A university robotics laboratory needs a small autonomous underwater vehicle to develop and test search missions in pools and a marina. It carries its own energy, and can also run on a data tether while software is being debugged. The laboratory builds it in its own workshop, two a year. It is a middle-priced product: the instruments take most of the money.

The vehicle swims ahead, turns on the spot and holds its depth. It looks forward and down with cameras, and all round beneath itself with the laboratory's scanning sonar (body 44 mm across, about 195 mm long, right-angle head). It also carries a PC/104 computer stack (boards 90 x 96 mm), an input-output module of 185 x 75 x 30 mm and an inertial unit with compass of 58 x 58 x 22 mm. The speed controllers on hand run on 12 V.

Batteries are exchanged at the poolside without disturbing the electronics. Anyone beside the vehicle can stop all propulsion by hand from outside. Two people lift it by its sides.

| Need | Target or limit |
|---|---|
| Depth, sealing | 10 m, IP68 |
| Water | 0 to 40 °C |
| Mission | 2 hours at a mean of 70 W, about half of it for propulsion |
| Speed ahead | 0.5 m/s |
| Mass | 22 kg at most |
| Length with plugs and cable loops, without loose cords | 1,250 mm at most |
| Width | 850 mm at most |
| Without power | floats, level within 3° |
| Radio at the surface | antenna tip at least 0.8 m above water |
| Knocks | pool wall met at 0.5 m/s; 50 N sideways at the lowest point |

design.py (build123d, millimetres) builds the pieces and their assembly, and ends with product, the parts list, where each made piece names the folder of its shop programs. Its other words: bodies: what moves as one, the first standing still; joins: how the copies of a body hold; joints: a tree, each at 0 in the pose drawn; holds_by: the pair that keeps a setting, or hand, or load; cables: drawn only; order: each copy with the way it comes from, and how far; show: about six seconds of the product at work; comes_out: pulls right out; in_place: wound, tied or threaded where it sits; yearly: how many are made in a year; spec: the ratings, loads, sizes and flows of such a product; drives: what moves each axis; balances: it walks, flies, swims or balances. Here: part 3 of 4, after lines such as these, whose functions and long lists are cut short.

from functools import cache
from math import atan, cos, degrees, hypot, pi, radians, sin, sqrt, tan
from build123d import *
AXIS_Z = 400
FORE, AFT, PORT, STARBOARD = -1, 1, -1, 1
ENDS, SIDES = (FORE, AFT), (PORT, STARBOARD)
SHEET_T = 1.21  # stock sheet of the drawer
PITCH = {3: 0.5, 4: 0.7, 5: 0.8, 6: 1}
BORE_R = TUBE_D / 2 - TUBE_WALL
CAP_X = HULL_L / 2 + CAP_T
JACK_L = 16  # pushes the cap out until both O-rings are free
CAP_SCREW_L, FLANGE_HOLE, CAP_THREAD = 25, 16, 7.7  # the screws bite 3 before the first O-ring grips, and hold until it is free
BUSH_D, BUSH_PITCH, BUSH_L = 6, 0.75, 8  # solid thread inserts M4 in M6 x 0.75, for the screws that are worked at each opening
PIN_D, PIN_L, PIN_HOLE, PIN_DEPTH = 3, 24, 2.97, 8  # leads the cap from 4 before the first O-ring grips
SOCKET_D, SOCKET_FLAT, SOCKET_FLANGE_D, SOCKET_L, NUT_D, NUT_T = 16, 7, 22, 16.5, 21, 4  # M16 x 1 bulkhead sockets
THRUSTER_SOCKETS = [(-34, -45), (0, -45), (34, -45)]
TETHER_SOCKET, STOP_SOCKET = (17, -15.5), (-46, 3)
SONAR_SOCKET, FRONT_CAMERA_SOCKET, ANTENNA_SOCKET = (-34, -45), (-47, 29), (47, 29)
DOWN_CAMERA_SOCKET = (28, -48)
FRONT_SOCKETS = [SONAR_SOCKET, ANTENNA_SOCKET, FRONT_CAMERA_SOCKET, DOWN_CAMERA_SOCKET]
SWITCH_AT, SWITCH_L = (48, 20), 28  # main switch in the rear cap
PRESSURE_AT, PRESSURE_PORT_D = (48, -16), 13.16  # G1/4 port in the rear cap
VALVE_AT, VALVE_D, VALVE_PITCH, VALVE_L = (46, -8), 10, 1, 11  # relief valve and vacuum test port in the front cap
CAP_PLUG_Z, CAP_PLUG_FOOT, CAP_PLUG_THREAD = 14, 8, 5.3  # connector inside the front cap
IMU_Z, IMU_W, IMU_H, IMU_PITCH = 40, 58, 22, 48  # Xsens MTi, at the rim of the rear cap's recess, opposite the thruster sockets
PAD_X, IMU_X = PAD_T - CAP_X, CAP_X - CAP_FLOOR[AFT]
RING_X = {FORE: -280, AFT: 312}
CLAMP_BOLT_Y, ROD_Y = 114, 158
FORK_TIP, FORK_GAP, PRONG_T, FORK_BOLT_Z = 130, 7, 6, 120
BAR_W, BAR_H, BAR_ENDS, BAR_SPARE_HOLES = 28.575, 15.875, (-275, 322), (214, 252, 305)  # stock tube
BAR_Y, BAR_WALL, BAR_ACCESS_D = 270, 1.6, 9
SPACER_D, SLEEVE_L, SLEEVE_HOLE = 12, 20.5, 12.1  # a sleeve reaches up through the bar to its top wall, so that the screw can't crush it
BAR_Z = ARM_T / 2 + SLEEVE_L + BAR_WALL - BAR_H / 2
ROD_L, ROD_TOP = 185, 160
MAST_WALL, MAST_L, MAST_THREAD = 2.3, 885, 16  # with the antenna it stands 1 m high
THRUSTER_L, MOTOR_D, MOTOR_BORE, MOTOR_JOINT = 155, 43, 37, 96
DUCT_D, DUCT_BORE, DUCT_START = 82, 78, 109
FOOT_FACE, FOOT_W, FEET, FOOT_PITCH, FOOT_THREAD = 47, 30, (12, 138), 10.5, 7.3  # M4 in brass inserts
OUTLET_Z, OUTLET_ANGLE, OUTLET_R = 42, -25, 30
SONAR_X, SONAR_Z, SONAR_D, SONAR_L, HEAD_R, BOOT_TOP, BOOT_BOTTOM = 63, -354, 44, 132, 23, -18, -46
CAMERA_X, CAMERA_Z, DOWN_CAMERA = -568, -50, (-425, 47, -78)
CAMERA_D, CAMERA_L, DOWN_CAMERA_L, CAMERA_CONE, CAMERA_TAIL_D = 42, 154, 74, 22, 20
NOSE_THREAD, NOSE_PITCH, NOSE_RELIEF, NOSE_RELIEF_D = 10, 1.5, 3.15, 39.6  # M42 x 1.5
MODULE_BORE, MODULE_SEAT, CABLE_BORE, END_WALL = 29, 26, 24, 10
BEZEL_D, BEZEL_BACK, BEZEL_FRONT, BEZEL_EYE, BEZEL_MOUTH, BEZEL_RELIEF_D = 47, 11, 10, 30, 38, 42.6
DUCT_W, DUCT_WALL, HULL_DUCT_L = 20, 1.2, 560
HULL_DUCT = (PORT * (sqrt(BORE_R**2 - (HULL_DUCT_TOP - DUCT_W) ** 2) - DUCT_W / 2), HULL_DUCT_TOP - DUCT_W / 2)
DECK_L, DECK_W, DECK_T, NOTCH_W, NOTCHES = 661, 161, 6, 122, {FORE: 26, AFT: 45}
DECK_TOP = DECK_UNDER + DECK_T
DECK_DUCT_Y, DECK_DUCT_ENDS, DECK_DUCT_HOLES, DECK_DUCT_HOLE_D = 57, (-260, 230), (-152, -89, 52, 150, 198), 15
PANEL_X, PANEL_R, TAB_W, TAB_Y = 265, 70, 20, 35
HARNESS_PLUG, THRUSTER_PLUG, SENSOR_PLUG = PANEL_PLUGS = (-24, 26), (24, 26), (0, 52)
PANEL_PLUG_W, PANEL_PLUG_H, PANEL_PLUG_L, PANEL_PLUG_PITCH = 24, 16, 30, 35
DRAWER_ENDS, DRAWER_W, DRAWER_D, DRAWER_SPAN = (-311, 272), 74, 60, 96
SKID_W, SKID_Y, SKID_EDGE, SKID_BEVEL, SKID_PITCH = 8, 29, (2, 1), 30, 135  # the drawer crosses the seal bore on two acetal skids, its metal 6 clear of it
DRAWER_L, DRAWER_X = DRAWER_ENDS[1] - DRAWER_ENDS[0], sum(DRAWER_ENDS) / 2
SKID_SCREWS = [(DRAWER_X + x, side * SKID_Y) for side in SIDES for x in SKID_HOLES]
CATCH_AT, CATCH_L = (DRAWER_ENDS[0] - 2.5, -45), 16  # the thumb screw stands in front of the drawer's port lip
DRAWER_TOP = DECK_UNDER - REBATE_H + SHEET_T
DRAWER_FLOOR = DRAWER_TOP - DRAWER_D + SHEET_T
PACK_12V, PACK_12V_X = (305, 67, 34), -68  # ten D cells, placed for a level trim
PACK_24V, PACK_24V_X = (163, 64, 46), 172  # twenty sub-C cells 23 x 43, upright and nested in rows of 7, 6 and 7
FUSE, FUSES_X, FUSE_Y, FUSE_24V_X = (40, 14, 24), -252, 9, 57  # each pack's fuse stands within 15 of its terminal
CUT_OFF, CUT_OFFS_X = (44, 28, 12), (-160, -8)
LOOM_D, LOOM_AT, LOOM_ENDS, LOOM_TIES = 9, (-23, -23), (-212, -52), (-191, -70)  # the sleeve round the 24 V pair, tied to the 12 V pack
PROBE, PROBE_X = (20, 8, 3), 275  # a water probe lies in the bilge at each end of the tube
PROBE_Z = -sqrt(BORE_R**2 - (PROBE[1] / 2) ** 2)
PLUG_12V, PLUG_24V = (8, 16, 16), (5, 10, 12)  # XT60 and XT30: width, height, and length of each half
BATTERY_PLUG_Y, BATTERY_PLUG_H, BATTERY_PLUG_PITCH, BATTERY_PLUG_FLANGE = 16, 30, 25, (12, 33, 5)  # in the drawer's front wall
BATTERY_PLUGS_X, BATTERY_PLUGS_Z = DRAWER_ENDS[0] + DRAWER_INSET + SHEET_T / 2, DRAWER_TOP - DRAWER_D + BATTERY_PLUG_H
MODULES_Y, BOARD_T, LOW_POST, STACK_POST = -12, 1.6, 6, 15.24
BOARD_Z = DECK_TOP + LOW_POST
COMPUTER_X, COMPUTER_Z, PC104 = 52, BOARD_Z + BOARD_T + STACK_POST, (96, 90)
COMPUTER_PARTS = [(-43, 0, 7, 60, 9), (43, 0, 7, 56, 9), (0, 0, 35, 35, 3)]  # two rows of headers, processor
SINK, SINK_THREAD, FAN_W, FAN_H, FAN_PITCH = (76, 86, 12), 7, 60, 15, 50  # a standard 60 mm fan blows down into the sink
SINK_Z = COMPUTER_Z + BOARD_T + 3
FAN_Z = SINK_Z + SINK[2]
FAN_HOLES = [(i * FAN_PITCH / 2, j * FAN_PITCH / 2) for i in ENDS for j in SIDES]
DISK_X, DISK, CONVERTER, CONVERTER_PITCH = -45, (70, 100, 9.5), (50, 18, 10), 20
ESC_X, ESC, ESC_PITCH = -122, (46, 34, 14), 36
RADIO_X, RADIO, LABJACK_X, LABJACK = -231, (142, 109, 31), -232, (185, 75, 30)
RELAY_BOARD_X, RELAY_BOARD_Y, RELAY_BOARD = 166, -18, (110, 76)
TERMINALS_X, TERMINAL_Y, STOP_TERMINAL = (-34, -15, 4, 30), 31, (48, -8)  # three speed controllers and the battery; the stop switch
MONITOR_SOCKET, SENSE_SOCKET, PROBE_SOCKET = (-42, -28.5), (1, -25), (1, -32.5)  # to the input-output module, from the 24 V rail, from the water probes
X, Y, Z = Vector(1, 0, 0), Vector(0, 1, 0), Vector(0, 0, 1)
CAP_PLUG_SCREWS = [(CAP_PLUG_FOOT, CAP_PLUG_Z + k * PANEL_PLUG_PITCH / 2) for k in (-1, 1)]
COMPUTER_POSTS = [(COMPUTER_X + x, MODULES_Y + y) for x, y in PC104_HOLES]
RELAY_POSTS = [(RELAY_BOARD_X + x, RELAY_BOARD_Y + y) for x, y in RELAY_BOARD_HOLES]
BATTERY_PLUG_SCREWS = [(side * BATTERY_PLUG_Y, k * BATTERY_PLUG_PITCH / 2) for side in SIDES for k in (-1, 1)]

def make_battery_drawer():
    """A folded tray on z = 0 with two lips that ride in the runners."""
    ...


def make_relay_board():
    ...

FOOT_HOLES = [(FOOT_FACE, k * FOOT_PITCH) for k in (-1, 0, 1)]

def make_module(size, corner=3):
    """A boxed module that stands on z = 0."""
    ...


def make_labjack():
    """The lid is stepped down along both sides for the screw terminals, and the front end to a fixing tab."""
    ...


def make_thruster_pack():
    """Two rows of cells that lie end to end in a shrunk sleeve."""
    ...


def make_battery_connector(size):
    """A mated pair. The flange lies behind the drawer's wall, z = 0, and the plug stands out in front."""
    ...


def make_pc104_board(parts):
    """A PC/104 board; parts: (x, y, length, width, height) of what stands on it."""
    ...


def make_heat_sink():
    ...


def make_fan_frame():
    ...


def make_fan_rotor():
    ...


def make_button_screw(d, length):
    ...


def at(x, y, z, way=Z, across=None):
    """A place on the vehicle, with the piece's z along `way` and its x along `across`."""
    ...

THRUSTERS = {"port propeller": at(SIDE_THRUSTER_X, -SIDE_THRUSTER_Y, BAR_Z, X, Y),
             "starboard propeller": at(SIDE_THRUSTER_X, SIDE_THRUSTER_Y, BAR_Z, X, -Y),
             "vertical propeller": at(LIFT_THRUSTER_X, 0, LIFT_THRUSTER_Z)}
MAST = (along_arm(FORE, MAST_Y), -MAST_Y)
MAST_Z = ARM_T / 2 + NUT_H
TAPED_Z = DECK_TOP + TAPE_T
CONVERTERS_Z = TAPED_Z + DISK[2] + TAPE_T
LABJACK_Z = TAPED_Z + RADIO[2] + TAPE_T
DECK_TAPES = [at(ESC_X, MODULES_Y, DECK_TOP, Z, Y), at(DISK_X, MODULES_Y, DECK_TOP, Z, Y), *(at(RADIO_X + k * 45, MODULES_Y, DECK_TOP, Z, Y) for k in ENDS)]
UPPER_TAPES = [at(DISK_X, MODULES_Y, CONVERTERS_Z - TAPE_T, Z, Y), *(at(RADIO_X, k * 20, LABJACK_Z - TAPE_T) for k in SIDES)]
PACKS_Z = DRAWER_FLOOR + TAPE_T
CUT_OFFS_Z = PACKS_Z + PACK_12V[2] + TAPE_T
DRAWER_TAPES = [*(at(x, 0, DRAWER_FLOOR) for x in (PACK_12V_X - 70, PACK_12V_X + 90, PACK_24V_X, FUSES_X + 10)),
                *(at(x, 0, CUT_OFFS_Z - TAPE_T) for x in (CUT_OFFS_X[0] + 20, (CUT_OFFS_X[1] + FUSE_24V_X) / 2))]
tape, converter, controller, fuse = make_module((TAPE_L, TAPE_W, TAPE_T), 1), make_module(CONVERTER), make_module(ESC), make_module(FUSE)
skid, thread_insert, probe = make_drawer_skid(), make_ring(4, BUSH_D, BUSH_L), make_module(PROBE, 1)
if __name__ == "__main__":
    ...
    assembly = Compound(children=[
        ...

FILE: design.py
        at(COMPUTER_X, MODULES_Y, COMPUTER_Z) * make_pc104_board(COMPUTER_PARTS),  # Computer board-1
        at(COMPUTER_X, MODULES_Y, SINK_Z) * make_heat_sink(),  # Computer heat sink-1
        at(COMPUTER_X, MODULES_Y, FAN_Z) * make_fan_frame(),  # Fan-1
        at(COMPUTER_X, MODULES_Y, FAN_Z) * make_fan_rotor(),  # Fan rotor-1
        *[at(COMPUTER_X + x, MODULES_Y + y, FAN_Z + FAN_H) * make_button_screw(3, 20) for x, y in FAN_HOLES],  # Fan screw
        at(RELAY_BOARD_X, RELAY_BOARD_Y, BOARD_Z) * make_relay_board(),  # Relay board-1
        *[at(x, y, COMPUTER_Z + BOARD_T) * make_button_screw(3, 6) for x, y in COMPUTER_POSTS],  # Small screw
        *[at(x, y, BOARD_Z + BOARD_T) * make_button_screw(3, 6) for x, y in RELAY_POSTS],  # Small screw
        *[place * tape for place in DECK_TAPES + UPPER_TAPES + DRAWER_TAPES],  # Hook-and-loop tape
        *[at(ESC_X, MODULES_Y + k * ESC_PITCH, TAPED_Z) * controller for k in (-1, 0, 1)],  # Speed controller
        at(DISK_X, MODULES_Y, TAPED_Z) * make_module(DISK),  # Hard disk-1
        *[at(DISK_X, MODULES_Y + k * CONVERTER_PITCH, CONVERTERS_Z) * converter for k in (-2, -1, 0)],  # Serial converter
        *[at(DISK_X, MODULES_Y + k * CONVERTER_PITCH, CONVERTERS_Z) * converter for k in (1, 2)],  # Video converter
        at(RADIO_X, MODULES_Y, TAPED_Z) * make_module(RADIO, 8),  # Access point-1
        at(LABJACK_X, 0, LABJACK_Z) * make_labjack(),  # Input-output module-1
        at(0, 0, DRAWER_TOP - DRAWER_D) * make_battery_drawer(),  # Battery drawer-1
        *[at(DRAWER_X, side * SKID_Y, DRAWER_TOP - DRAWER_D) * skid for side in SIDES],  # Drawer skid
        *[at(x, y, DRAWER_FLOOR) * make_button_screw(3, 8) for x, y in SKID_SCREWS],  # Skid screw
        at(BATTERY_PLUGS_X, BATTERY_PLUG_Y, BATTERY_PLUGS_Z, -X) * make_battery_connector(PLUG_12V),  # Thruster battery connector-1
        at(BATTERY_PLUGS_X, -BATTERY_PLUG_Y, BATTERY_PLUGS_Z, -X) * make_battery_connector(PLUG_24V),  # Electronics battery connector-1
        *[at(BATTERY_PLUGS_X - SHEET_T, y, BATTERY_PLUGS_Z + z, -X) * make_button_screw(3, 6) for y, z in BATTERY_PLUG_SCREWS],  # Small screw
        *[at(PAD_X + 1.5, y, z, X) * make_button_screw(3, 6) for y, z in CAP_PLUG_SCREWS],  # Small screw
        at(PACK_12V_X, 0, PACKS_Z) * make_thruster_pack(),  # Thruster battery-1
        at(PACK_24V_X, 0, PACKS_Z) * make_module(PACK_24V, 11.5),  # Electronics battery-1
        at(FUSES_X, FUSE_Y, PACKS_Z) * fuse,  # Thruster fuse-1
        at(FUSES_X, -FUSE_Y, PACKS_Z) * fuse,  # Sense lead fuse-1
        at(FUSE_24V_X, -FUSE[2] / 2, CUT_OFFS_Z + FUSE[1] / 2, Y) * fuse,  # Electronics fuse-1
        at(CUT_OFFS_X[0], 0, CUT_OFFS_Z) * make_module(CUT_OFF),  # Thruster battery cut-off-1
        at(CUT_OFFS_X[1], 0, CUT_OFFS_Z) * make_module(CUT_OFF),  # Electronics battery cut-off-1
    ])


# ---------------------------------------------------------------- cables


def lead(d, finish, *points, on="hull"):
    """A cable through these points."""
    path = [Vector(p) for p in points]
    spans = [(b - a) * sqrt((b - a).length) for a, b in zip(path, path[1:])]
    ways = [(before + after).normalized() for before, after in zip([spans[0], *spans], [*spans, spans[-1]])]
    return {"d": d, "finish": finish, "through": [[on, [p.X, p.Y, p.Z + AXIS_Z], list(way)] for p, way in zip(path, ways)]}


def twisted(d, finishes, *points):
    """A lead and its return, twisted round a common way, so that their fields cancel."""
    way, side, cores = Edge.make_spline([Vector(p) for p in points]), Y, ([], [])
    quarters = round(4 * way.length / LAY)
    for k in range(quarters + 1):
        side = (way % (k / quarters)).cross(side).normalized()
        for sign, core in zip((1, -1), cores):
            core.append(way @ (k / quarters) + sign * d / 2 * side)
    return [lead(d, finish, *core) for finish, core in zip(finishes, cores)]


def outlet(thruster, beyond=0):
    """The mouth of a thruster's cable outlet, or a point straight ahead of it."""
    return (THRUSTERS[thruster] * Rot(0, 0, OUTLET_ANGLE) * Pos(OUTLET_R + beyond, 0, OUTLET_Z)).position - Z * AXIS_Z


def plug_tip(end, socket, beyond=0):
    return (end * (CAP_X + 38 + beyond), *socket)


def pins(end, socket):
    return (end * (CAP_X - 19.5), *socket)

def on_panel(x, plug, across=0, up=0):
    """Where a lead enters a connector of the plug panel."""
    return (x, plug[0] + across, plug[1] + up)


def on_cap_plug(side, up):
    return (PAD_X + PANEL_PLUG_H / 2, side * PANEL_PLUG_L / 2, CAP_PLUG_Z + up)


def on_supply(x, up=4):
    """A terminal of the power supply board."""
    return (COMPUTER_X + x, MODULES_Y + 42.5, LANE_Z + up)


def in_duct(x, column, row):
    """One of nine lanes in the duct on the plate."""
    return (x, DECK_DUCT_Y + 5 * column, DECK_TOP + DUCT_W / 2 + 5 * row)


def in_hull_duct(x, column, row):
    return (x, HULL_DUCT[0] + 3.5 * column, HULL_DUCT[1] + 3.5 * row)


def terminal(k, beyond=0):
    return (RELAY_BOARD_X + TERMINALS_X[k], RELAY_BOARD_Y + TERMINAL_Y + 4 + beyond, BOARD_Z + 6)


def on_board(socket, up=0):
    """The mouth of a plug on the relay board, or a point above it."""
    return (RELAY_BOARD_X + socket[0], RELAY_BOARD_Y + socket[1], BOARD_Z + BOARD_T + 6 + up)


def rear_slack(y, enters, turns, z=-30):
    """A coil behind the plate that lets the rear cap come off. enters: degrees round from its lowest point, by way of its front."""
    steps = [k / 8 for k in range(round(8 * turns) + 1)]
    return [(SLACK_X - SLACK_R * sin(a), y + 4.2 * t, z - SLACK_R * cos(a)) for t in steps for a in [radians(enters + 360 * t)]]


def front_slack(r):
    """A turn round the connector in the front cap, by way of the top, which lets the cap be drawn off far enough to part it."""
    return [(-CAP_X + 26 - a / 90, r * cos(radians(a)), CAP_PLUG_Z + r * sin(radians(a))) for a in range(135, -91, -45)]


def bar_tie(x, side, reach, top):
    """A cable tie round a side bar and the lead that runs along its inner side."""
    outer, inner, low, high = BAR_Y + BAR_W / 2 + 1, BAR_Y - BAR_W / 2 - 1, BAR_Z - BAR_H / 2 - 1, BAR_Z + BAR_H / 2 + 1
    loop = [(BAR_Y, high), (outer - 1.5, high), (outer, high - 1.5), (outer, low + 1.5), (outer - 1.5, low), (inner, low), (reach, top - 6), (reach + 2, top), (inner + 4, high + 1)]
    return lead(1.5, BLACK, *((x, side * y, z) for y, z in [*loop, loop[0]]))


def round_fork(end):
    """Half a turn of the lifting cord round the spacer in a fork, from above to below."""
    r = (SPACER_D + CORD_D) / 2 + 0.3
    return [(RING_X[end] + end * r * sin(a), 0, FORK_BOLT_Z + r * cos(a)) for a in (k * pi / 4 for k in range(5))]


BLACK, GREY, RED, WHITE, GREEN, VIOLET = "black rubber", "#a8aca0 rubber", "#c8322a plastic", "white plastic", "#168a5a plastic", "#8f8fd0 plastic"
PLUG_AFT, PLUG_FORE = PANEL_X + (DECK_T + PANEL_PLUG_L) / 2, PANEL_X + (DECK_T - PANEL_PLUG_L) / 2
KNOT, CORD_D = (-7, 0, 192), 6
SLACK_X, SLACK_R, LAY = 306, 16, 25

OUTSIDE_CABLES = [
    lead(5, BLACK, outlet("port propeller"), outlet("port propeller", 4), (-54, -288, -4), (-90, -272, -3), (-125, -248, 12), (-155, -247, 28), (-186, -236, 29), (-186, -212, 22),
         (-140, -222, 18), (-60, -246, 17), (150, -248, 17), (212, -228, 20), (167, -170, 36), (117, -110, 59), (103, -54, 81), (128, -17, 97), (160, -12, 96), (235, -12, 94),
         (275, -17, 91), (312, -22, 100), (340, -22, 118), (392, -26, 125), (443, -32, 93), (461, -34, 40), (447, -34, -13), plug_tip(AFT, THRUSTER_SOCKETS[0], 12),
         plug_tip(AFT, THRUSTER_SOCKETS[0])),
    lead(5, GREY, outlet("starboard propeller"), outlet("starboard propeller", 4), (-28, 282, 35), (20, 252, 30), (150, 246, 20), (225, 200, 22), (275, 90, 58), (312, 24, 100),
         (340, 22, 114), (426, 26, 128), (485, 32, 105), (511, 34, 49), (491, 34, -9), (440, 34, -39), plug_tip(AFT, THRUSTER_SOCKETS[2], 6), plug_tip(AFT, THRUSTER_SOCKETS[2])),
    lead(5, BLACK, outlet("vertical propeller"), outlet("vertical propeller", 3), (33, -27, -228), (55, -40, -186), (126, -70, -109), (176, -92, -37), (220, -95, 22), (259, -64, 72),
         (312, -31, 98), (340, -28, 120), (394, -12, 129), (448, -5, 96), (467, 0, 40), (451, 0, -13), plug_tip(AFT, THRUSTER_SOCKETS[1], 12), plug_tip(AFT, THRUSTER_SOCKETS[1])),
    lead(6, BLACK, (SONAR_X - SONAR_L - 38, 0, SONAR_Z), (-120, 0, SONAR_Z + 1), (-161, -15, -326), (-188, -50, -258), (-201, -110, -171), (-193, -200, -88), (-195, -292, -39),
         (-211, -312, 0), (-240, -282, 32), (-262, -232, 36), (-284, -196, 18), (-296, -180, -22), (-296, -130, -66), (-327, -105, -104), (-381, -80, -115), (-424, -56, -94),
         (-428, -40, -60), plug_tip(FORE, SONAR_SOCKET, 6), plug_tip(FORE, SONAR_SOCKET)),
    lead(4, BLACK, (CAMERA_X + MODULE_SEAT, 0, CAMERA_Z), (CAMERA_X + CAMERA_L, 0, CAMERA_Z), (-400, 0, CAMERA_Z), (-385, -1, CAMERA_Z + 1), (-373, -10, -37), (-382, -22, -18), (-420, -26, -6),
         (-460, -28, -4), (-472, -38, 7), (-452, -45, 20), (-422, -47, 29), plug_tip(FORE, FRONT_CAMERA_SOCKET)),
    lead(4, BLACK, (*DOWN_CAMERA[:2], DOWN_CAMERA[2] + MODULE_SEAT), (*DOWN_CAMERA[:2], -4), (*DOWN_CAMERA[:2], 20), (-419, 54, 34), (-404, 68, 33), (-392, 74, 10), (-386, 70, -30),
         (-384, 52, -66), (-396, 30, -78), (-411, 21, -70), (-411, 23, -54), plug_tip(FORE, DOWN_CAMERA_SOCKET)),
    lead(3, GREY, plug_tip(FORE, ANTENNA_SOCKET), (-410, 42, 28), (-434, 24, 26), (-457, 0, 26), (-482, -30, 34), (-489, -50, 48), (-466, -70, 60), (-352, -112, 71),
         (-288, -182, 90), (-254, -222, 123), (-240, -230, 160), (-233, -231, 200), (-215, -232, 237), (-166, -232, 291), (-119, -232, 339), (-95, -232, 480), (-140, -234, 700), (-205, -237, 870),
         (MAST[0] + 6, MAST[1], MAST_Z + MAST_L + 12)),
    bar_tie(-157, PORT, 242, 32), bar_tie(-45, PORT, 242, 22), bar_tie(150, PORT, 244, 22), bar_tie(20, STARBOARD, 249, 34), bar_tie(150, STARBOARD, 242, 25),
    # The sleeve round the spare length, the lashing on the mast, the stop switch's lanyard with its knot, a tie, and a safety line
    lead(11, BLACK, (150, -12, 96.5), (195, -12, 95), (236, -12, 94)),
    lead(2.5, GREEN, *((MAST[0] + 1 + 9 * cos(k * pi / 2), MAST[1] + 1.5 + 9 * sin(k * pi / 2), 154 + 1.4 * k) for k in range(33))),
    *(lead(1.6, GREEN, (CAP_X + 34, *STOP_SOCKET), (413, -46, 6), (431 + k, -46, 44), (453 + 2 * k, -46, 115), (478 + 2 * k, -46, 159), (552 + 2 * k, -46, 217),
           (620 + 2 * k, -46, 271), (676, -46, 309), (712, -46, 326), on="stop key") for k in (-2, 2)),
    lead(5, GREEN, (673, -46, 307), (681, -46, 312), on="stop key"),
    lead(2, BLACK, (CAP_X + 18, -46, -6), (402, -41, -19), (427, -36, -32)),
    lead(1.6, GREY, (RING_X[AFT], -ROD_Y, ROD_TOP), (313, -ROD_Y, 186), (330, -ROD_Y, 230), (335, -ROD_Y, 283), (322, -ROD_Y, 328)),
    # Lifting cord: it runs round the spacers in both forks, and is knotted into a loop
    lead(CORD_D, WHITE, KNOT, (-33, 0, 184), (-112, 0, 174), (-183, 0, 144), (-250, 0, 130), (-272, 0, 129), *round_fork(FORE), (-270, 0, 112), (-250, 0, 118), (-183, 4, 138),
         (-112, 4, 168), (-33, 4, 179), KNOT),
    lead(CORD_D, WHITE, KNOT, (54, 0, 183), (151, 0, 166), (228, 0, 139), (280, 0, 130), (304, 0, 129), *round_fork(AFT), (302, 0, 111), (280, 0, 114), (228, -3, 133), (160, -6, 160),
         (102, -6, 161), (54, -5, 169), KNOT),
    lead(CORD_D, WHITE, KNOT, (-12, 8, 210), (-11, 20, 232), (-2, 0, 249), (7, -20, 230), (-1, -8, 208), KNOT),
    lead(CORD_D, WHITE, (-286, 0, 128), (-294, 0, 138), (-303, -4, 133), (-300, -9, 120), (-299, -16, 104), (-307, -40, 86), (-313, -66, 67)),
    lead(1.8, RED, plug_tip(FORE, FRONT_CAMERA_SOCKET), (-445, -40, 44), (-493, -36, 46), (-540, -36, 49), (-538, -34, 34), (-514, -28, 14)),
    lead(1.8, RED, plug_tip(FORE, FRONT_CAMERA_SOCKET), (-440, -44, 50), (-464, -42, 56), (-466, -40, 25), (-470, -40, -17), (-466, -40, -77), (-404, -60, -112), (-336, -60, -110),
         (-271, -50, -124), (-196, -30, -131), (-140, -25, -128), (-112, -25, -116), (-74, -45, -94), (-52, -55, -85), (27, -80, -60), (61, -72, -70), (72, -55, -92),
         (29, -35, -111), (-1, -8, -124)),
    lead(1.8, RED, (-506, -32, 5), (-488, -44, 11), (-466, -46, 5), (-430, -50, -24), (-383, -52, -54), (-CAP_X, -50, -66)),
    lead(1.8, RED, plug_tip(FORE, FRONT_CAMERA_SOCKET), (-436, -42, 42), (-461, -36, 38), (-470, -30, 12), (-469, -27, -7), (-460, -32, -19),
         (-443, -36, -41), (-420, -42, -52), plug_tip(FORE, SONAR_SOCKET)),
    lead(2.4, BLACK, plug_tip(FORE, SONAR_SOCKET), (-420, -30, -62), (-466, -35, -83), (-532, -38, -100), (-536, -38, -92), (-528, -32, -78)),
    lead(1.8, BLACK, (-CAP_X + 4, -41, -85), (-346, -50, -106), (-273, -40, -124), (-214, -25, -150), (-169, -20, -144), (-140, -25, -129)),
    lead(1.8, GREY, (-24, -6, -118), (-18, -42, -98), (2, -70, -72), (48, -92, -38), (78, -88, -47), (85, -72, -78), (62, -5, -104)),
    lead(1.8, RED, (424, -36, -30), (438, -38, -6), (451, -38, 28), (455, -38, 66), (435, -38, 98), (407, -36, 115), (382, -28, 132), (358, -24, 143), (331, -20, 135), (311, -18, 113),
         (296, -24, 92), (273, -40, 82), (232, -66, 64), (198, -100, 40), (165, -200, 27), (120, -256, 28), (97, -272, 27), (74, -292, 27)),
    lead(1.8, GREY, (299, -30, 85), (278, -58, 67), (257, -110, 33), (235, -220, 16), (232, -BAR_Y + BAR_W / 2, 14)),
    lead(1.8, RED, (74, -292, 25), (88, -290, 21), (104, -289, 8), (124, -289, -1), (152, -284, 0), (170, -BAR_Y, BAR_Z - BAR_H / 2)),
    lead(1.2, GREY, (-CAP_X, -48, -66), (-368, -46, -68), (-375, -45, -75), (-368, -44, -82), (-362, -43, -75), (-368, -42, -68)),
    lead(2.4, GREY, (-501, -21, -56), (-493, -30, -83), (-486, -36, -109), (-480, -36, -98), (-490, -26, -64)),
    lead(5, GREY, (-124, -25, -123), (-112, -25, -116), (-75, -45, -95)),
    lead(8, WHITE, (-142, -25, -129), (-124, -25, -123)),
    lead(8, WHITE, (-75, -45, -95), (-54, -54, -86)),
]

ESC_Y = [MODULES_Y + k * ESC_PITCH for k in (-1, 0, 1)]
CONVERTER_Y = [MODULES_Y + k * CONVERTER_PITCH for k in range(-2, 3)]
HEADER_X, HEADER_Z, CONVERTER_Z = COMPUTER_X - 46.5, COMPUTER_Z + 6, CONVERTERS_Z + 5
ESC_HOLE, MOTOR_HOLE, POWER_HOLE, OUT_HOLE, IN_HOLE = DECK_DUCT_HOLES
LANE_Z = DECK_TOP + DUCT_W / 2


def battery_plug(end, side, pole):
    """Where a lead meets the 12 V connector, to starboard, or the 24 V one; pole: 1 for plus, -1 for minus."""
    _, height, half = PLUG_12V if side == STARBOARD else PLUG_24V
    return (BATTERY_PLUGS_X + end * (half + 2), side * BATTERY_PLUG_Y, BATTERY_PLUGS_Z - pole * height / 4)


def on_cut_off(k, along, across):
    """A place on the sides of a cut-off, in halves of its length and width."""
    return (CUT_OFFS_X[k] + along * CUT_OFF[0] / 2, across * CUT_OFF[1] / 2, CUT_OFFS_Z + CUT_OFF[2] / 2)


def pack_tie(x):
    """A cable tie round the 12 V pack and the sleeve that lies on it."""
    loop = [(0, -26), (17, -26), (29.2, -31.1), (34.3, -43.8), (29.2, -56.6), (17, -61.7), (0, -61.7), (-17, -61.7), (-29.2, -56.6), (-34.3, -43.8), (-32.5, -33), (-27.6, -20.5), (-23, -17.8),
            (-17, -19.6), (-8, -23.5)]
    return lead(1.2, BLACK, *((x, y, z) for y, z in [*loop, loop[0]]))


def in_loom(end, lane):
    """Where a 24 V lead enters or leaves its sleeve."""
    return (LOOM_ENDS[end == AFT], LOOM_AT[0] + 2 * lane, LOOM_AT[1])


PACK_12V_END, PACK_24V_END = PACK_12V_X - PACK_12V[0] / 2, PACK_24V_X - PACK_24V[0] / 2
FUSES_FORE, FUSES_AFT = (FUSES_X + end * FUSE[0] / 2 for end in ENDS)
FUSE_24V_OUT, FUSE_24V_IN = (FUSE_24V_X + end * FUSE[0] / 2 for end in ENDS)
POWER_CABLES = [
    # In the drawer: each plus lead straight into its fuse, each minus lead through its cut-off, which senses the pack behind the fuse.
    # 12 V: a link as thick as the main lead feeds the 1 A fuse of the thin sense lead
    lead(4, RED, (PACK_12V_END, FUSE_Y, -44), (FUSES_AFT, FUSE_Y, -44)),
    lead(4, RED, (FUSES_FORE, 13, -40), battery_plug(AFT, STARBOARD, 1)),
    lead(4, BLACK, (PACK_12V_END, 24, -44), (-232, 26, -38), (-234, 28, -25), (-223, 28, -16), (-182, 26, -16), on_cut_off(0, 0, 1)),
    lead(4, BLACK, on_cut_off(0, -1, 0.5), (-232, 10, -20), (-266, 16, -26), battery_plug(AFT, STARBOARD, -1)),
    lead(4, RED, *((FUSES_FORE - 13 * sin(k * pi / 4), 13 * cos(k * pi / 4), -52) for k in range(5))),
    lead(1.2, RED, (FUSES_AFT, -FUSE_Y, -42), (-227, -8, -38), (-224, -6, -26), (-211, -4, -20), on_cut_off(0, -1, -0.3)),
    # 24 V: behind its 3 A fuse the pair runs forward in a braided sleeve, under two ties
    lead(3.5, RED, (PACK_24V_END, 0, -19), (FUSE_24V_IN, 0, -19)),
    lead(3.5, RED, (FUSE_24V_OUT, -6, -19), (25, -12, -19), (9, -21, -21), (-25, -25, -22.5), in_loom(AFT, -1), in_loom(FORE, -1), (-245, -24, -27), (-274, -20, -35), battery_plug(AFT, PORT, 1)),
    lead(3.5, BLACK, (PACK_24V_END, 18, -20), (45, 18, -20), (29, 14, -19), on_cut_off(1, 1, 0.6)),
    lead(3.5, BLACK, on_cut_off(1, -1, -0.7), (-41, -16, -21), in_loom(AFT, 1), in_loom(FORE, 1), (-245, -19, -24), (-272, -16, -29), battery_plug(AFT, PORT, -1)),
    lead(2, RED, (FUSE_24V_OUT, 0, -19), on_cut_off(1, 1, 0)),
    lead(LOOM_D, BLACK, in_loom(FORE, 0), in_loom(AFT, 0)), *(pack_tie(x) for x in LOOM_TIES),
    # From the plugs at the drawer's front, on loose pigtails up through the notch of the plate, and through its duct to the relay board
    lead(4, RED, battery_plug(FORE, STARBOARD, 1), (-334, 19, -32), (-338, 27, -12), (-333, 42, 12), (-314, 56, 19), (-284, 62, 18), in_duct(-250, 1, 1), in_duct(IN_HOLE - 22, 1, 1),
         (IN_HOLE, 52, LANE_Z + 2), (IN_HOLE + 2, 38, LANE_Z + 1), Vector(terminal(3, 1)) + X * 4.8),
    lead(4, BLACK, battery_plug(FORE, STARBOARD, -1), (-330, 19, -24), (-333, 28, -6), (-327, 44, 11), (-310, 57, 13), (-284, 62, 13), in_duct(-250, 1, 0), in_duct(-180, 1, 1.3),
         in_duct(IN_HOLE - 24, 1, 1.3), (IN_HOLE - 5, 55, LANE_Z + 1), (IN_HOLE - 2, 42, LANE_Z - 2), Vector(terminal(3, 1)) - X * 4.8),
    # 24 V: plus by way of the main switch to the power supply board, minus straight to it
    lead(3.5, RED, battery_plug(FORE, PORT, 1), (-328, -12, -33), (-331, 4, -16), (-326, 26, 4), (-316, 44, 17), (-290, 55, 18), in_duct(-250, 0, 1), in_duct(DECK_DUCT_ENDS[1], 0, 1),
         (240, 48, 26), (238, 24, 46), (243, 11, 54), on_panel(PLUG_FORE, SENSOR_PLUG, 8, 3)),
    *twisted(2, (RED, WHITE), (CAP_X - SWITCH_L, *SWITCH_AT), (325, 47, 17), *rear_slack(47, 315, 1.625, 20), (316, 50, 40), (308, 33, 47), (297, 14, 49), on_panel(PLUG_AFT, SENSOR_PLUG, 8, -3)),
    lead(3.5, RED, on_panel(PLUG_FORE, SENSOR_PLUG, 8, -3), (200, 24, 44), (110, 42, 36), (66, 48, 29), (55, 42, 20), on_supply(0, 2)),
    lead(3.5, BLACK, battery_plug(FORE, PORT, -1), (-324, -12, -28), (-325, 4, -14), (-320, 26, 4), (-311, 43, 12), (-290, 51, 13), in_duct(-250, -1, 0), in_duct(-200, -1, 1),
         in_duct(POWER_HOLE - 22, -1, 1), (POWER_HOLE - 6, 51, LANE_Z + 2), (POWER_HOLE - 2, 42, LANE_Z), on_supply(-4, 0)),
    # Relay board to speed controllers, on to the thruster connector, and on to the rear cap; each motor's pair is twisted all the way, for the compass's sake
    *(lead(3.5, RED, terminal(k + 1), terminal(k + 1, 8), (OUT_HOLE + 2 * k, 42, LANE_Z + 3.5 * k), (OUT_HOLE - 5, 51, LANE_Z + 3.5 * k), in_duct(OUT_HOLE - 24, k, -1),
           in_duct(ESC_HOLE + 22, k, -1), (ESC_HOLE + 4, 51, LANE_Z + 3.5 * k), (ESC_HOLE - 2, 41, LANE_Z + 3.5 * k), (ESC_HOLE - 2, ESC_Y[k + 1] + 10, LANE_Z + 3.5 * k),
           (ESC_X - ESC[0] / 2, ESC_Y[k + 1], LANE_Z)) for k in (-1, 0, 1)),
    *(lead(3.5, VIOLET, (ESC_X + ESC[0] / 2, ESC_Y[k + 1], LANE_Z), (MOTOR_HOLE, ESC_Y[k + 1] + 10, LANE_Z + 3.5 * k), (MOTOR_HOLE, 41, LANE_Z + 3.5 * k),
           (MOTOR_HOLE + 4, 51, LANE_Z + 3.5 * k), in_duct(MOTOR_HOLE + 24, k, 0), in_duct(DECK_DUCT_ENDS[1] - 6, k, 0), (238, 46 + 5 * k, 19), (243, 30 + 6 * k, 25),
           on_panel(PLUG_FORE, THRUSTER_PLUG, 6 * k)) for k in (-1, 0, 1)),
    *(core for k, socket, y in zip((-1, 0, 1), THRUSTER_SOCKETS, (-32, -4, 21))
      for core in twisted(1.8, (VIOLET, WHITE), pins(AFT, socket), (324, (socket[0] + y) / 2, -46), *rear_slack(y, 0, 2.25), (292, y + 10, -12), (299, y / 2 + 17 + 3 * k, 8),
                          on_panel(296, THRUSTER_PLUG, 6 * k, -4), on_panel(PLUG_AFT, THRUSTER_PLUG, 6 * k))),
    # Stop switch to the sensor connector, where the main switch's second pole joins its loop, and on to the relay board
    lead(2.4, GREEN, pins(AFT, STOP_SOCKET), (327, -47, -4), *rear_slack(-47, 270, 2.5), (290, -37, 0), (294, -38, 30), (303, -27, 48), (297, -12, 54), on_panel(PLUG_AFT, SENSOR_PLUG, -8, 3)),
    lead(2.4, GREEN, on_panel(PLUG_FORE, SENSOR_PLUG, -8, -3), (241, -14, 44), (234, -24, 22), (RELAY_BOARD_X + STOP_TERMINAL[0] + 4, RELAY_BOARD_Y + STOP_TERMINAL[1], BOARD_Z + 6)),
    # From the power supply board: 5 V to the access point and the fan, and to the harness connector 24 V for the sonar and 5 V for the cameras
    lead(2.4, RED, on_supply(-12), (32, 40, 21), (0, 42, 29), (-130, 36, 29), (RADIO_X + RADIO[0] / 2, 30, 28)),
    lead(1.8, RED, on_supply(6), (58, 38, 21), (60, 38, 34), (62, 28, 44), (COMPUTER_X + 10, MODULES_Y + FAN_W / 2, FAN_Z + 3)),
    *(lead(2.4, RED, on_supply(14 + 2 * k), (74 + 2 * k, 40, 22), (110, 36, 39 + 1.5 * k), (200, 6, 47 + 1.5 * k), (238, -14, 31 + 3 * k), on_panel(PLUG_FORE, HARNESS_PLUG, 8, 3 * k))
      for k in (-1, 1)),
]

LANES = [(-1, -1), (-1, 1), (1, 1), (1, -1)]
FRONT_WAYS = [[(-331, -27, -43), (-336, -12, -36), (-343, 10, -24), (-343, 26, -8), (-341, 24, 4), on_cap_plug(STARBOARD, -7)],
              [(-333, 44, 28), (-333, 34, 24), (-339, 24, 21), on_cap_plug(STARBOARD, 7)],
              [(-331, -41, 33), (-336, -26, 39), (-343, 0, 42), (-343, 24, 35), (-342, 26, 21), on_cap_plug(STARBOARD, 2)],
              [(-332, 29, -41), (-335, 32, -23), (-343, 32, -5), (-342, 27, 8), on_cap_plug(STARBOARD, -2)]]
REAR_WAYS = [[(IMU_X - IMU_H, -16, IMU_Z - 22), (322, -17, 10), (322, -18, -8), *rear_slack(-18, 270, 2.5), (290, -7, 0), (294, -4, 24), (303, -2, 42), (297, -2, 54)],
             [(IMU_X - 60, *PRESSURE_AT), (280, 45, -17), (279, 35, -18), (288, 32, -12), (290, 33, 2), *rear_slack(33, 90, 2.25, 20), (318, 36, 41), (312, 20, 53), (296, 5, 56)]]
SIGNAL_CABLES = [
    # Sonar, antenna and cameras: from their sockets to the connector in the front cap, and from there as one harness through the hull's duct to the plug panel
    *(lead(3, BLACK, pins(FORE, socket), *way) for socket, way in zip(FRONT_SOCKETS, FRONT_WAYS)),
    *(lead(3, BLACK, on_cap_plug(PORT, 6 - 4 * k), (-339, -25 - 3 * k, 24 - 2 * k), *front_slack(28 + 3 * k), (-335, -30, -15 + 2 * lane[1]), (-334, -53 + 2 * lane[0], -15 + 2 * lane[1]),
           (-324, -64 + 2 * lane[0], -15 + 2 * lane[1]), in_hull_duct(-300, *lane), in_hull_duct(-HULL_DUCT_L / 2, *lane), in_hull_duct(HULL_DUCT_L / 2, *lane),
           (298, -59 + lane[0], -13 + 2 * lane[1]), (308 + 2 * lane[1], -48 + 3 * lane[0], 4), (302, -31 + 3 * lane[0], 22 + 3 * lane[1]), on_panel(PLUG_AFT, HARNESS_PLUG, 4 * lane[0], 3 * lane[1]))
      for k, lane in enumerate(LANES)),
    # Sonar and cameras on to their converters, the antenna to the access point
    *(lead(3, BLACK, on_panel(PLUG_FORE, HARNESS_PLUG, -8, 4 * k - 4), (240, -42, 22 + 4 * k), (215, -62, 22 + 4 * k), (-60, -66, 24 + 4 * k), (-84, -60, 26 + 4 * k),
           (-88, y - 4, 27 + 3 * k), (-80, y, CONVERTER_Z + 1), (DISK_X - CONVERTER[0] / 2, y, CONVERTER_Z)) for k, y in enumerate((CONVERTER_Y[0], *CONVERTER_Y[3:]))),
    lead(3, BLACK, on_panel(PLUG_FORE, HARNESS_PLUG, -2, 4), (238, -38, 34), (212, -58, 35), (-60, -62, 37), (-135, -54, 28), (RADIO_X + RADIO[0] / 2, -52, 26)),
    # Inertial unit, pressure sensor and tether: from the rear cap to the sensor connector, and from there to their converters and the computer
    *(lead(3, GREY, *way, on_panel(PLUG_AFT, SENSOR_PLUG, 5 * k - 2, 3)) for k, way in enumerate(REAR_WAYS)),
    *(lead(3, GREY, on_panel(PLUG_FORE, SENSOR_PLUG, 5 * k - 2, 3), (200, 8 + 4 * k, 55), (100, 24 + 4 * k, 54), (20, 24 + 4 * k, 52), (-45, y + 10, 46), (-80, y, 38), (-82, y, CONVERTER_Z + 3),
           (DISK_X - CONVERTER[0] / 2, y, CONVERTER_Z)) for k, y in enumerate(CONVERTER_Y[1:3])),
    lead(4, GREY, pins(AFT, TETHER_SOCKET), (329, 13, -19), *rear_slack(9, 270, 1.5), (290, 13, -2), (295, 6, 20), (304, 3, 36), (298, 1, 48), on_panel(PLUG_AFT, SENSOR_PLUG, 0, -3)),
    lead(4, GREY, on_panel(PLUG_FORE, SENSOR_PLUG, -8, 3), (140, -22, 52), (112, -24, 36), (COMPUTER_X + 46.5, -24, HEADER_Z)),
    # Water probes: one pair, taped along the bilge between the skids, by way of the harness connector to the relay board
    lead(1.6, WHITE, (PROBE[0] / 2 - PROBE_X, 0, 1 - BORE_R), (PROBE_X - PROBE[0] / 2, 0, 1 - BORE_R)),
    lead(1.6, WHITE, (PROBE_X + PROBE[0] / 2, 0, PROBE_Z + 2), (291, -8, -78), (290, -36, -68), (288, -56, -46), (289, -54, -18), (297, -49, 2), (297, -38, 18), (291, -27, 25),
         on_panel(PLUG_AFT, HARNESS_PLUG)),
    lead(1.6, WHITE, on_panel(PLUG_FORE, HARNESS_PLUG, 0, -4), (240, -32, 22), (222, -46, 24), (200, -52, 28), (174, -51, 30), on_board(PROBE_SOCKET, 7), on_board(PROBE_SOCKET)),
    # The 24 V rail to its divider on the relay board, and both voltages and the water alarm on to the input-output module
    lead(2.4, RED, on_supply(2, 0), (58, 36, 16), (84, 37, 15), (106, 28, 22), (108, 0, 28), (130, -30, 32), (158, -42, 33), on_board(SENSE_SOCKET, 8), on_board(SENSE_SOCKET)),
    lead(3, GREY, on_board(MONITOR_SOCKET), on_board(MONITOR_SOCKET, 6), (115, -51, 29), (104, -59, 19), (90, -68, 13), (60, -71, 12), (-130, -71, 12), (-158, -72, 20), (-178, -68, 38),
         (-192, -52, 55), (LABJACK_X + 34.5, -41, LABJACK_Z + 21), (LABJACK_X + 34.5, -33.5, LABJACK_Z + 21)),
    # USB, network and disk leads to the computer, and the pulses to the speed controllers
    *(lead(2.4, GREY, (DISK_X + CONVERTER[0] / 2, y, CONVERTER_Z), (-8, 0.8 * y - 2, 26), (HEADER_X, 0.5 * y - 6, HEADER_Z)) for y in CONVERTER_Y),
    lead(4, WHITE, (LABJACK_X + LABJACK[0] / 2, 10, 50), (-60, 14, 44), (-14, 14, 34), (HEADER_X, 14, HEADER_Z)),
    lead(4, GREY, (RADIO_X + RADIO[0] / 2, -36, 27), (-135, -38, 30), (-70, -42, 39), (-14, -39, 34), (HEADER_X, -38, HEADER_Z)),
    lead(1.2, GREY, (DISK_X + DISK[0] / 2, -2, TAPED_Z + 5), (-4, -2, 13), (-1, -2, 26), (HEADER_X, -2, HEADER_Z - 2)),
    *(lead(2, WHITE, (LABJACK_X + 57.5 - 3 * k, -33.5, LABJACK_Z + 21), (-170, -42, 58), (-146, -46, 50), (-133, -42, 45), (-128, y - 6, 34), (ESC_X, y, TAPED_Z + ESC[2])) for k, y in enumerate(ESC_Y)),
]


# ---------------------------------------------------------------- the product


def copies(name, first, last=None):
    """Copies 1 to `first`, or `first` to `last`."""
    return [f"{name}-{k}" for k in (range(1, first + 1) if last is None else range(first, last + 1))]


def put(names, way, travel=40):
    return {"put": [names] if isinstance(names, str) else names, "from": list(way), "travel": travel}


def thread(male, d, pitch, start, end):
    return {"male": male, "d": d, "pitch": pitch, "from": list(start), "to": list(end)}


def made(folder, material, finish, **more):
    return {"folder": folder, "material": material, "finish": finish, **more}


def bought(name, finish, material, grams, **more):
    return {"bought": name, "finish": finish, "material": material, "grams": grams, **more}


def fastener(name, finish="stainless steel"):
    return {"bought": name, "material": "stainless steel 316", "finish": finish}


def thruster_parts(k):
    """The fixed and the turning copies of thruster k."""
    fixed = [f"{name}-{k}" for name in ("Thruster housing", "Thruster duct", "Thruster motor stator", "Thruster lip seal", "Thruster housing seal")]
    pair = (2 * k - 1, 2 * k)
    return fixed + copies("Motor bearing outer ring", *pair) + copies("Thruster duct screw", *pair), [f"Thruster motor rotor-{k}", f"Propeller-{k}", *copies("Motor bearing inner ring", *pair)]


def cap_steps(end):
    """Dressing and wiring a cap on the bench, and closing the hull with it once its connectors are mated."""
    cap, n, out = ("Front cap-1", 0, -X) if end == FORE else ("Rear cap-1", 1, X)
    sockets = ["Sonar socket-1", "Antenna socket-1", *copies("Camera socket", 2)] if end == FORE else [*copies("Thruster socket", 3), "Tether socket-1", "Stop socket-1"]
    bench = [{"put": [cap]}, put(sockets, out), put(["Relief valve-1", "Relief valve plug-1"] if end == FORE else ["Main switch-1", "Main switch knob-1"], out),
             put(copies("Socket nut", *NUTS[end]), -out), {"put": copies("Potting", *NUTS[end]), "in_place": "poured"},
             {"put": copies("Cap O-ring", 2 * n + 1, 2 * n + 2), "from": list(-out), "travel": 25},
             put(copies("Thread insert", 3 * n + 7, 3 * n + 9), out), put(copies("Extraction screw", 3 * n + 1, 3 * n + 3), out)]
    if end == AFT:
        bench += [put("Pressure sensor-1", -out), put("Inertial unit-1", -out), put(copies("Short screw", 4), -out)]
    else:
        bench += [put("Cap connector-1", -out), put(copies("Small screw", 15, 16), -out)]
    return [{"group": cap[:-2], "steps": bench}, put("@" + cap[:-2], out, 90), put(copies("Cap screw", 3 * n + 1, 3 * n + 3), out)]


def camera_steps(k, housing, way):
    """Closing a camera on the bench, but for its bezel."""
    return {"group": housing, "steps": [{"put": [housing + "-1"]}, put(f"Gland seal-{k}", -way), put(f"Cable gland-{k}", -way), put(f"Camera module-{k}", way),
                                        put(f"Window O-ring-{k}", way), put(f"Camera window-{k}", way)]}


ALLOY, SHEET_ALLOY, STAINLESS = "aluminium 6061-T6", "aluminium 5052-H32", "stainless steel 316"
ORANGE, BARE = "#f2480f paint", "aluminium"
THRUSTER = f"ducted thruster {THRUSTER_L} x {DUCT_D}, feet {FEET[1] - FEET[0]} apart, brushed DC motor 19 V 4 A with suppression capacitors, sealed to 150 m"
MINIKING = "Tritech MiniKing scanning sonar 24 V 4 W, stepper motor with index sensor and slip ring, sealed"
HOSE_CLAMP = "worm-drive hose clamp, band 12, 165 to 190"
MAIN_SWITCH_UNIT = "IP68 rotary switch M16 with flat, gasket and detents, two poles, 24 V 5 A"
STOP_SWITCH_UNIT = "IP68 pull-key emergency stop switch on a keyed 3 way plug, sealed microswitch 12 V 2 A, closed while the plastic key is snapped in"
VALVE_UNIT = "pressure relief valve M10 x 1 with seal, opens outward at 0.1 bar, with vent plug and vacuum test port"
FAN_UNIT = "fan 60 x 60 x 15, 5 V 0.8 W, 25 m3/h"
# Each kind has its own key, so that a plug fits no socket of another kind
PLUG_KINDS = {"Thruster": "2 way, 13 A", "Tether": "8 way, 2 A", "Stop": "3 way, 5 A", "Sonar": "6 way, 5 A", "Antenna": "coaxial", "Camera": "4 way, 5 A"}
NUTS = {AFT: (1, 6), FORE: (7, 10)}
NOSE, SHANK = thread(False, 13, 1, (0, 0, 3), (0, 0, 9)), thread(True, SOCKET_D, 1, (0, 0, -2), (0, 0, -SOCKET_L))
FLANGE_THREADS = [thread(False, 3, PITCH[3], (0, k * BATTERY_PLUG_PITCH / 2, 0), (0, k * BATTERY_PLUG_PITCH / 2, -BATTERY_PLUG_FLANGE[2])) for k in (-1, 1)]
FOOT_THREADS = {z: [thread(False, 4, PITCH[4], (x, y, z), (x - FOOT_THREAD, y, z)) for x, y in FOOT_HOLES] for z in FEET}
HOUSING_THREAD = thread(True, CAMERA_D, NOSE_PITCH, (0, 0, 0), (0, 0, -NOSE_THREAD))
SONAR_PARTS = [name + "-1" for name in ("Sonar housing", "Sonar boot window", "Sonar stepper motor", "Sonar board", "Sonar end cap", "Sonar lock ring", "Sonar motor rotor", "Sonar transducer")]
FUSES, BATTERY_PLUGS, CUT_OFFS = ([f"{pack} {name}-1" for pack in ("Thruster", "Electronics")] for name in ("fuse", "battery connector", "battery cut-off"))
TAPED = {1: ["Electronics plate-1", *copies("Speed controller", 3)], 2: ["Electronics plate-1", "Hard disk-1"], 3: ["Electronics plate-1", "Access point-1"],
         4: ["Electronics plate-1", "Access point-1"], 5: ["Hard disk-1", *copies("Serial converter", 3), *copies("Video converter", 2)],
         6: ["Access point-1", "Input-output module-1"], 7: ["Access point-1", "Input-output module-1"], 8: ["Battery drawer-1", "Thruster battery-1"],
         9: ["Battery drawer-1", "Thruster battery-1"], 10: ["Battery drawer-1", "Electronics battery-1"], 11: ["Battery drawer-1", FUSES[0], "Sense lead fuse-1"],
         12: ["Thruster battery-1", CUT_OFFS[0]], 13: ["Thruster battery-1", CUT_OFFS[1], FUSES[1]]}

product = {
    "name": "Autonomous underwater vehicle",
    "yearly": 2,
    "balances": True,  # it swims; on land it does not stand on its keel
    "pieces": {
        # The welded hull and both caps are anodised clear all over, seal faces and threads too, and then painted outside
        "Hull tube": made("hull_tube", ALLOY, ORANGE, inside=BARE),
        "End flange": made("end_flange", ALLOY, ORANGE, inside=BARE),
        "Front cap": made("front_cap", ALLOY, ORANGE, inside=BARE),
        "Rear cap": made("rear_cap", ALLOY, ORANGE, inside=BARE),
        "Half ring": made("half_ring", ALLOY, "black paint"),
        "Arm": made("arm", ALLOY, BARE),
        "Port side bar": made("port_side_bar", ALLOY, "black paint"),
        "Starboard side bar": made("starboard_side_bar", ALLOY, "black paint"),
        "Bar sleeve": made("bar_sleeve", ALLOY, BARE),
        "Spacer": made("spacer", ALLOY, BARE),
        "Trim weight": made("trim_weight", STAINLESS, "#6f7470 paint"),
        "Mast": made("mast", ALLOY, "white paint", threads=[thread(False, 6, PITCH[6], (0, 0, z), (0, 0, z + MAST_THREAD)) for z in (0, MAST_L - MAST_THREAD)]),
        "Keel plate": made("keel_plate", ALLOY, "black paint"),
        "Port keel rail": made("port_keel_rail", ALLOY, ORANGE),
        "Starboard keel rail": made("starboard_keel_rail", ALLOY, ORANGE),
        "Keel seat": made("keel_seat", "PA12", "#f2480f plastic"),
        "Keel strip": made("keel_strip", ALLOY, "#a8a04e paint"),
        "Port thruster post": made("port_thruster_post", ALLOY, BARE),
        "Starboard thruster post": made("starboard_thruster_post", ALLOY, BARE),
        "Sonar bracket": made("sonar_bracket", ALLOY, "black paint"),
        "Keel weight": made("keel_weight", STAINLESS, "#8a8f8a paint"),
        "Sonar clamp": made("sonar_clamp", "PA12", "#e6e012 plastic"),
        "Camera foot": made("camera_foot", ALLOY, BARE),
        "Camera boom": made("camera_boom", ALLOY, BARE),
        "Camera saddle": made("camera_saddle", "PA12", "black plastic"),
        "Camera holder": made("camera_holder", "acetal (POM)", "black plastic"),
        "Camera collar": made("camera_collar", ALLOY, BARE),
        "Front camera housing": made("front_camera_housing", "PVC", "black plastic", threads=[HOUSING_THREAD]),
        "Down camera housing": made("down_camera_housing", "PVC", "black plastic", threads=[HOUSING_THREAD]),
        "Camera window": made("camera_window", "acrylic", "clear"),
        "Bezel": made("bezel", ALLOY, BARE, threads=[thread(False, CAMERA_D, NOSE_PITCH, (0, 0, -NOSE_RELIEF), (0, 0, -BEZEL_BACK))]),
        "Bumper": made("bumper", SHEET_ALLOY, BARE),
        "Visor": made("visor", SHEET_ALLOY, BARE),
        "Guide rail": made("guide_rail", ALLOY, BARE),
        "Hull duct": made("hull_duct", "PVC", "white plastic"),
        "Duct lid": made("duct_lid", "PVC", "white plastic"),
        "Plate duct": made("plate_duct", "PVC", "white plastic"),
        "Electronics plate": made("electronics_plate", "acrylic", "clear"),
        "Plug panel": made("plug_panel", "acrylic", "clear"),
        "Battery drawer": made("battery_drawer", SHEET_ALLOY, BARE),
        "Drawer skid": made("drawer_skid", "acetal (POM)", "white plastic"),
        "Port runner": made("port_runner", "acetal (POM)", "white plastic"),
        "Starboard runner": made("starboard_runner", "acetal (POM)", "white plastic"),
        "Port drawer funnel": made("port_drawer_funnel", "PA12", "white plastic"),
        "Starboard drawer funnel": made("starboard_drawer_funnel", "PA12", "white plastic"),
        "Relay board": made("relay_board", "FR4", "green"),
        "Thruster housing": bought(THRUSTER, "black plastic", "PA6-GF30", 110, threads=FOOT_THREADS[FEET[0]]),
        "Thruster duct": bought(THRUSTER, "#1e2022 plastic", "PA6-GF30", 110, threads=FOOT_THREADS[FEET[1]]),
        "Thruster motor stator": bought(THRUSTER, "zinc steel", "mild steel S235", 260),
        "Thruster motor rotor": bought(THRUSTER, "copper", "stainless steel 316", 195),
        "Propeller": bought(THRUSTER, "black plastic", "PA6-GF30", 13),
        "Motor bearing inner ring": bought(THRUSTER, "steel", "bearing steel 100Cr6", 1.5),
        "Motor bearing outer ring": bought(THRUSTER, "steel", "bearing steel 100Cr6", 3.5),
        "Thruster lip seal": bought(THRUSTER, BLACK, "rubber NBR", 1),
        "Thruster housing seal": bought(THRUSTER, BLACK, "rubber NBR", 0.2),
        "Thruster duct screw": bought(THRUSTER, "stainless steel", STAINLESS, 0.2),
        "Sonar housing": bought(MINIKING, "#8d948e paint", ALLOY, 300),
        "Sonar boot window": bought(MINIKING, "black plastic", "TPU", 35),
        "Sonar stepper motor": bought(MINIKING, "steel", "stainless steel 304", 70),
        "Sonar motor rotor": bought(MINIKING, "steel", "stainless steel 304", 20),
        "Sonar transducer": bought(MINIKING, "brass", "brass C360", 35),
        "Sonar board": bought(MINIKING, "green plastic", "FR4", 30),
        "Sonar end cap": bought(MINIKING, "black plastic", "acetal (POM)", 45),
        "Sonar lock ring": bought(MINIKING, "stainless steel", STAINLESS, 20),
        "Band clamp": bought(HOSE_CLAMP, "#e04a1a paint", STAINLESS, 38, flexible=True),
        "Band lock": bought(HOSE_CLAMP, "stainless steel", STAINLESS, 12),

        **{f"{kind} socket": bought(f"IP68 keyed bulkhead socket M16 with flat and gasket, {ways}", "black plastic", "PBT-GF30", 8, threads=[SHANK, thread(True, 13, 1, (0, 0, 2.5), (0, 0, 9))])
           for kind, ways in PLUG_KINDS.items()},
        **{f"{kind} plug": bought(f"IP68 keyed cable plug, {PLUG_KINDS[kind]}", "black plastic", "PBT-GF30", 9, threads=[NOSE]) for kind in ("Thruster", "Sonar", "Antenna", "Camera")},
        "Socket nut": bought("ring nut M16 x 1", "black plastic", "PBT-GF30", 1, threads=[thread(False, SOCKET_D, 1, (0, 0, 0), (0, 0, NUT_T))]),
        "Potting": bought("black epoxy potting resin", "black plastic", "resin", 1),
        "Tether blank": bought("IP68 sealing cap", "black plastic", "PBT-GF30", 3, threads=[NOSE]),
        "Stop switch": bought(STOP_SWITCH_UNIT, "black plastic", "PBT-GF30", 10, threads=[NOSE]),
        "Stop switch key": bought(STOP_SWITCH_UNIT, "black plastic", "acetal (POM)", 1.3),
        "Stop switch detent ring": bought(STOP_SWITCH_UNIT, BLACK, "rubber EPDM", 0.1),
        "Main switch": bought(MAIN_SWITCH_UNIT, "black plastic", "PBT-GF30", 14, threads=[SHANK]),
        "Main switch knob": bought(MAIN_SWITCH_UNIT, "black plastic", "PBT-GF30", 3),
        "Relief valve": bought(VALVE_UNIT, BARE, ALLOY, 5, threads=[thread(True, VALVE_D, VALVE_PITCH, (0, 0, 0), (0, 0, -VALVE_L)), thread(False, 8, 1, (0, 0, 7), (0, 0, 1))]),
        "Relief valve plug": bought(VALVE_UNIT, BARE, ALLOY, 4, threads=[thread(True, 8, 1, (0, 0, 7), (0, 0, 1))]),
        "Pressure sensor": bought("compact absolute pressure sensor G1/4 with seal, 3 bar, RS485, 5 V 0.1 W", "stainless steel", STAINLESS, 130,
                                  threads=[thread(True, PRESSURE_PORT_D, 1.337, (0, 0, 0), (0, 0, 10))]),
        "Inertial unit": bought("Xsens MTi inertial unit with compass, 5 V 0.4 W", "#f07818 plastic", "ABS", 50),
        "Antenna": bought("2.4 GHz sealed whip antenna with M6 stud", "white plastic", "ASA", 18, threads=[thread(True, 6, PITCH[6], (0, 0, 0), (0, 0, -12))]),
        "Camera module": bought("board camera with lens, 5 V 0.6 W", "black plastic", "ABS", 12),
        "Computer board": bought("PC/104 computer, Pentium M 1.4 GHz, 512 MB, 5 V 14 W", "green plastic", "FR4", 110),
        "Computer heat sink": bought("PC/104 computer, Pentium M 1.4 GHz, 512 MB, 5 V 14 W", "black paint", ALLOY, 150,
                                     threads=[thread(False, 3, PITCH[3], (*p, SINK[2]), (*p, SINK[2] - SINK_THREAD)) for p in FAN_HOLES]),
        "Fan": bought(FAN_UNIT, "black plastic", "PBT-GF30", 22),
        "Fan rotor": bought(FAN_UNIT, "black plastic", "PBT-GF30", 10),
        "Power supply board": bought("PC/104 power supply, 24 V in, 3.3 V, 5 V and 12 V out, 50 W", "green plastic", "FR4", 130),
        "Hard disk": bought("2.5 inch hard disk 320 GB, 5 V 2 W", "steel", ALLOY, 100),
        "Serial converter": bought("serial to USB converter, 5 V 0.2 W", "#d8d4b0 plastic", "ABS", 12),
        "Video converter": bought("video to USB converter, 5 V 0.5 W", "black plastic", "ABS", 12),
        "Speed controller": bought("Robbe Rokraft 120 reversible speed controller 12 V 20 A", "#5a3a9a plastic", "ABS", 45),
        "Access point": bought("wireless access point with coaxial antenna port, 5 V 3 W", "#b4b8bc plastic", "ABS", 200),
        "Input-output module": bought("LabJack UE9 USB input-output module, 5 V 0.8 W", "#8e1c1c plastic", "PC", 230),
        "Harness connector": bought("keyed panel connector pair, 16 way, 5 A, and one coaxial contact", "#e2dcaa plastic", "PA6", 14),
        "Cap connector": bought("keyed connector pair with foot and latch, 14 way, 5 A, and one coaxial contact", "#e2dcaa plastic", "PA6", 14),
        "Thruster connector": bought("keyed panel connector pair, 6 way, 13 A", "#e2dcaa plastic", "PA6", 14),
        "Sensor connector": bought("keyed panel connector pair, 24 way, 5 A", "#e2dcaa plastic", "PA6", 14),
        "Thruster battery": bought("NiMH battery pack 12 V 8 Ah, ten D cells, with thermal switch", "#2a6ab0 plastic", "PVC", 1500),
        "Electronics battery": bought("NiMH battery pack 24 V 4 Ah, twenty sub-C cells, with thermal switch", "#2f8a4a plastic", "PVC", 1260),
        "Thruster battery cut-off": bought("solid-state low-voltage cut-off 12 V 30 A, opens at 10 V", "black plastic", "ABS", 24),
        "Electronics battery cut-off": bought("solid-state low-voltage cut-off 24 V 10 A, opens at 21 V", "black plastic", "ABS", 20),
        "Thruster fuse": bought("in-line blade fuse holder with fuse 25 A", "black plastic", "PA6", 12),
        "Electronics fuse": bought("in-line blade fuse holder with fuse 3 A", "black plastic", "PA6", 12),
        "Sense lead fuse": bought("in-line blade fuse holder with fuse 1 A", "black plastic", "PA6", 12),
        "Water probe": bought("self-adhesive leak probe, two gold contacts in a sponge, 5 V", "#2a6ab0 plastic", "PA6", 1),
        "Thruster battery connector": bought("XT60 keyed connector pair with panel flange, 30 A", "#e8c020 plastic", "PA6", 9, threads=FLANGE_THREADS),
        "Electronics battery connector": bought("XT30 keyed connector pair with panel flange, 15 A", "#e8c020 plastic", "PA6", 4, threads=FLANGE_THREADS),
        "Foam tape": bought("double-sided acrylic foam tape 5 x 1", "grey plastic", "foam", 2),
        "Hook-and-loop tape": bought("self-adhesive hook-and-loop tape 25 wide, both halves", "black plastic", "PA6", 2),
        **{name: bought(f"hexagon spacer M3 x {length:g}, male and female", "brass", "brass C360", length / 6,
                        threads=[thread(True, 3, PITCH[3], (0, 0, 0), (0, 0, -DECK_T)), thread(False, 3, PITCH[3], (0, 0, length), (0, 0, length - 5.2))])
           for name, length in (("Board spacer", LOW_POST), ("Stack spacer", STACK_POST))},
        "Cap O-ring": bought("O-ring 152 x 3.5, NBR 70 Shore A", BLACK, "rubber NBR", 5.6),  # drawn as it lies stretched in its groove
        "Window O-ring": {"bought": "ORING 34x1.5", "material": "rubber NBR"},
        "Cable gland": {"bought": "GLAND M12", "finish": "black plastic"},
        "Gland seal": bought("flat sealing washer 12 x 15 x 1.5, NBR", BLACK, "rubber NBR", 0.1),
        "Thread insert": bought(f"key-locking thread insert M4 x {BUSH_L}, outside M6 x 0.75, dry-film lubricated", "stainless steel", STAINLESS, 0.8,  # set in wet primer
                                threads=[thread(True, BUSH_D, BUSH_PITCH, (0, 0, BUSH_L), (0, 0, 0)), thread(False, 4, PITCH[4], (0, 0, BUSH_L), (0, 0, 0))]),
        "Saddle insert": {"bought": "INSERT M4x6"},
        "Funnel insert": {"bought": "INSERT M4x6"},
        "Drawer thumb screw": bought(f"knurled thumb screw DIN 464 M4x{CATCH_L}", "stainless steel", STAINLESS, 9, threads=[thread(True, 4, PITCH[4], (0, 0, 0), (0, 0, -CATCH_L))]),
        "Locating pin": fastener(f"ISO2338 {PIN_D}x{PIN_L}"),
        "Cap screw": fastener(f"ISO7380 M4x{CAP_SCREW_L}"),  # greased
        "Extraction screw": fastener(f"ISO4026 M4x{JACK_L}"),  # with a locking patch
        "Set screw": fastener("ISO4026 M4x8"),  # with a locking patch
        "Holder set screw": fastener("ISO4026 M4x12"),  # with a locking patch
        "Small screw": fastener("ISO7380 M3x6"),
        "Panel screw": fastener("ISO7380 M3x8"),
        "Skid screw": fastener("ISO7380 M3x8"),
        "Runner screw": fastener("ISO7380 M3x12"),
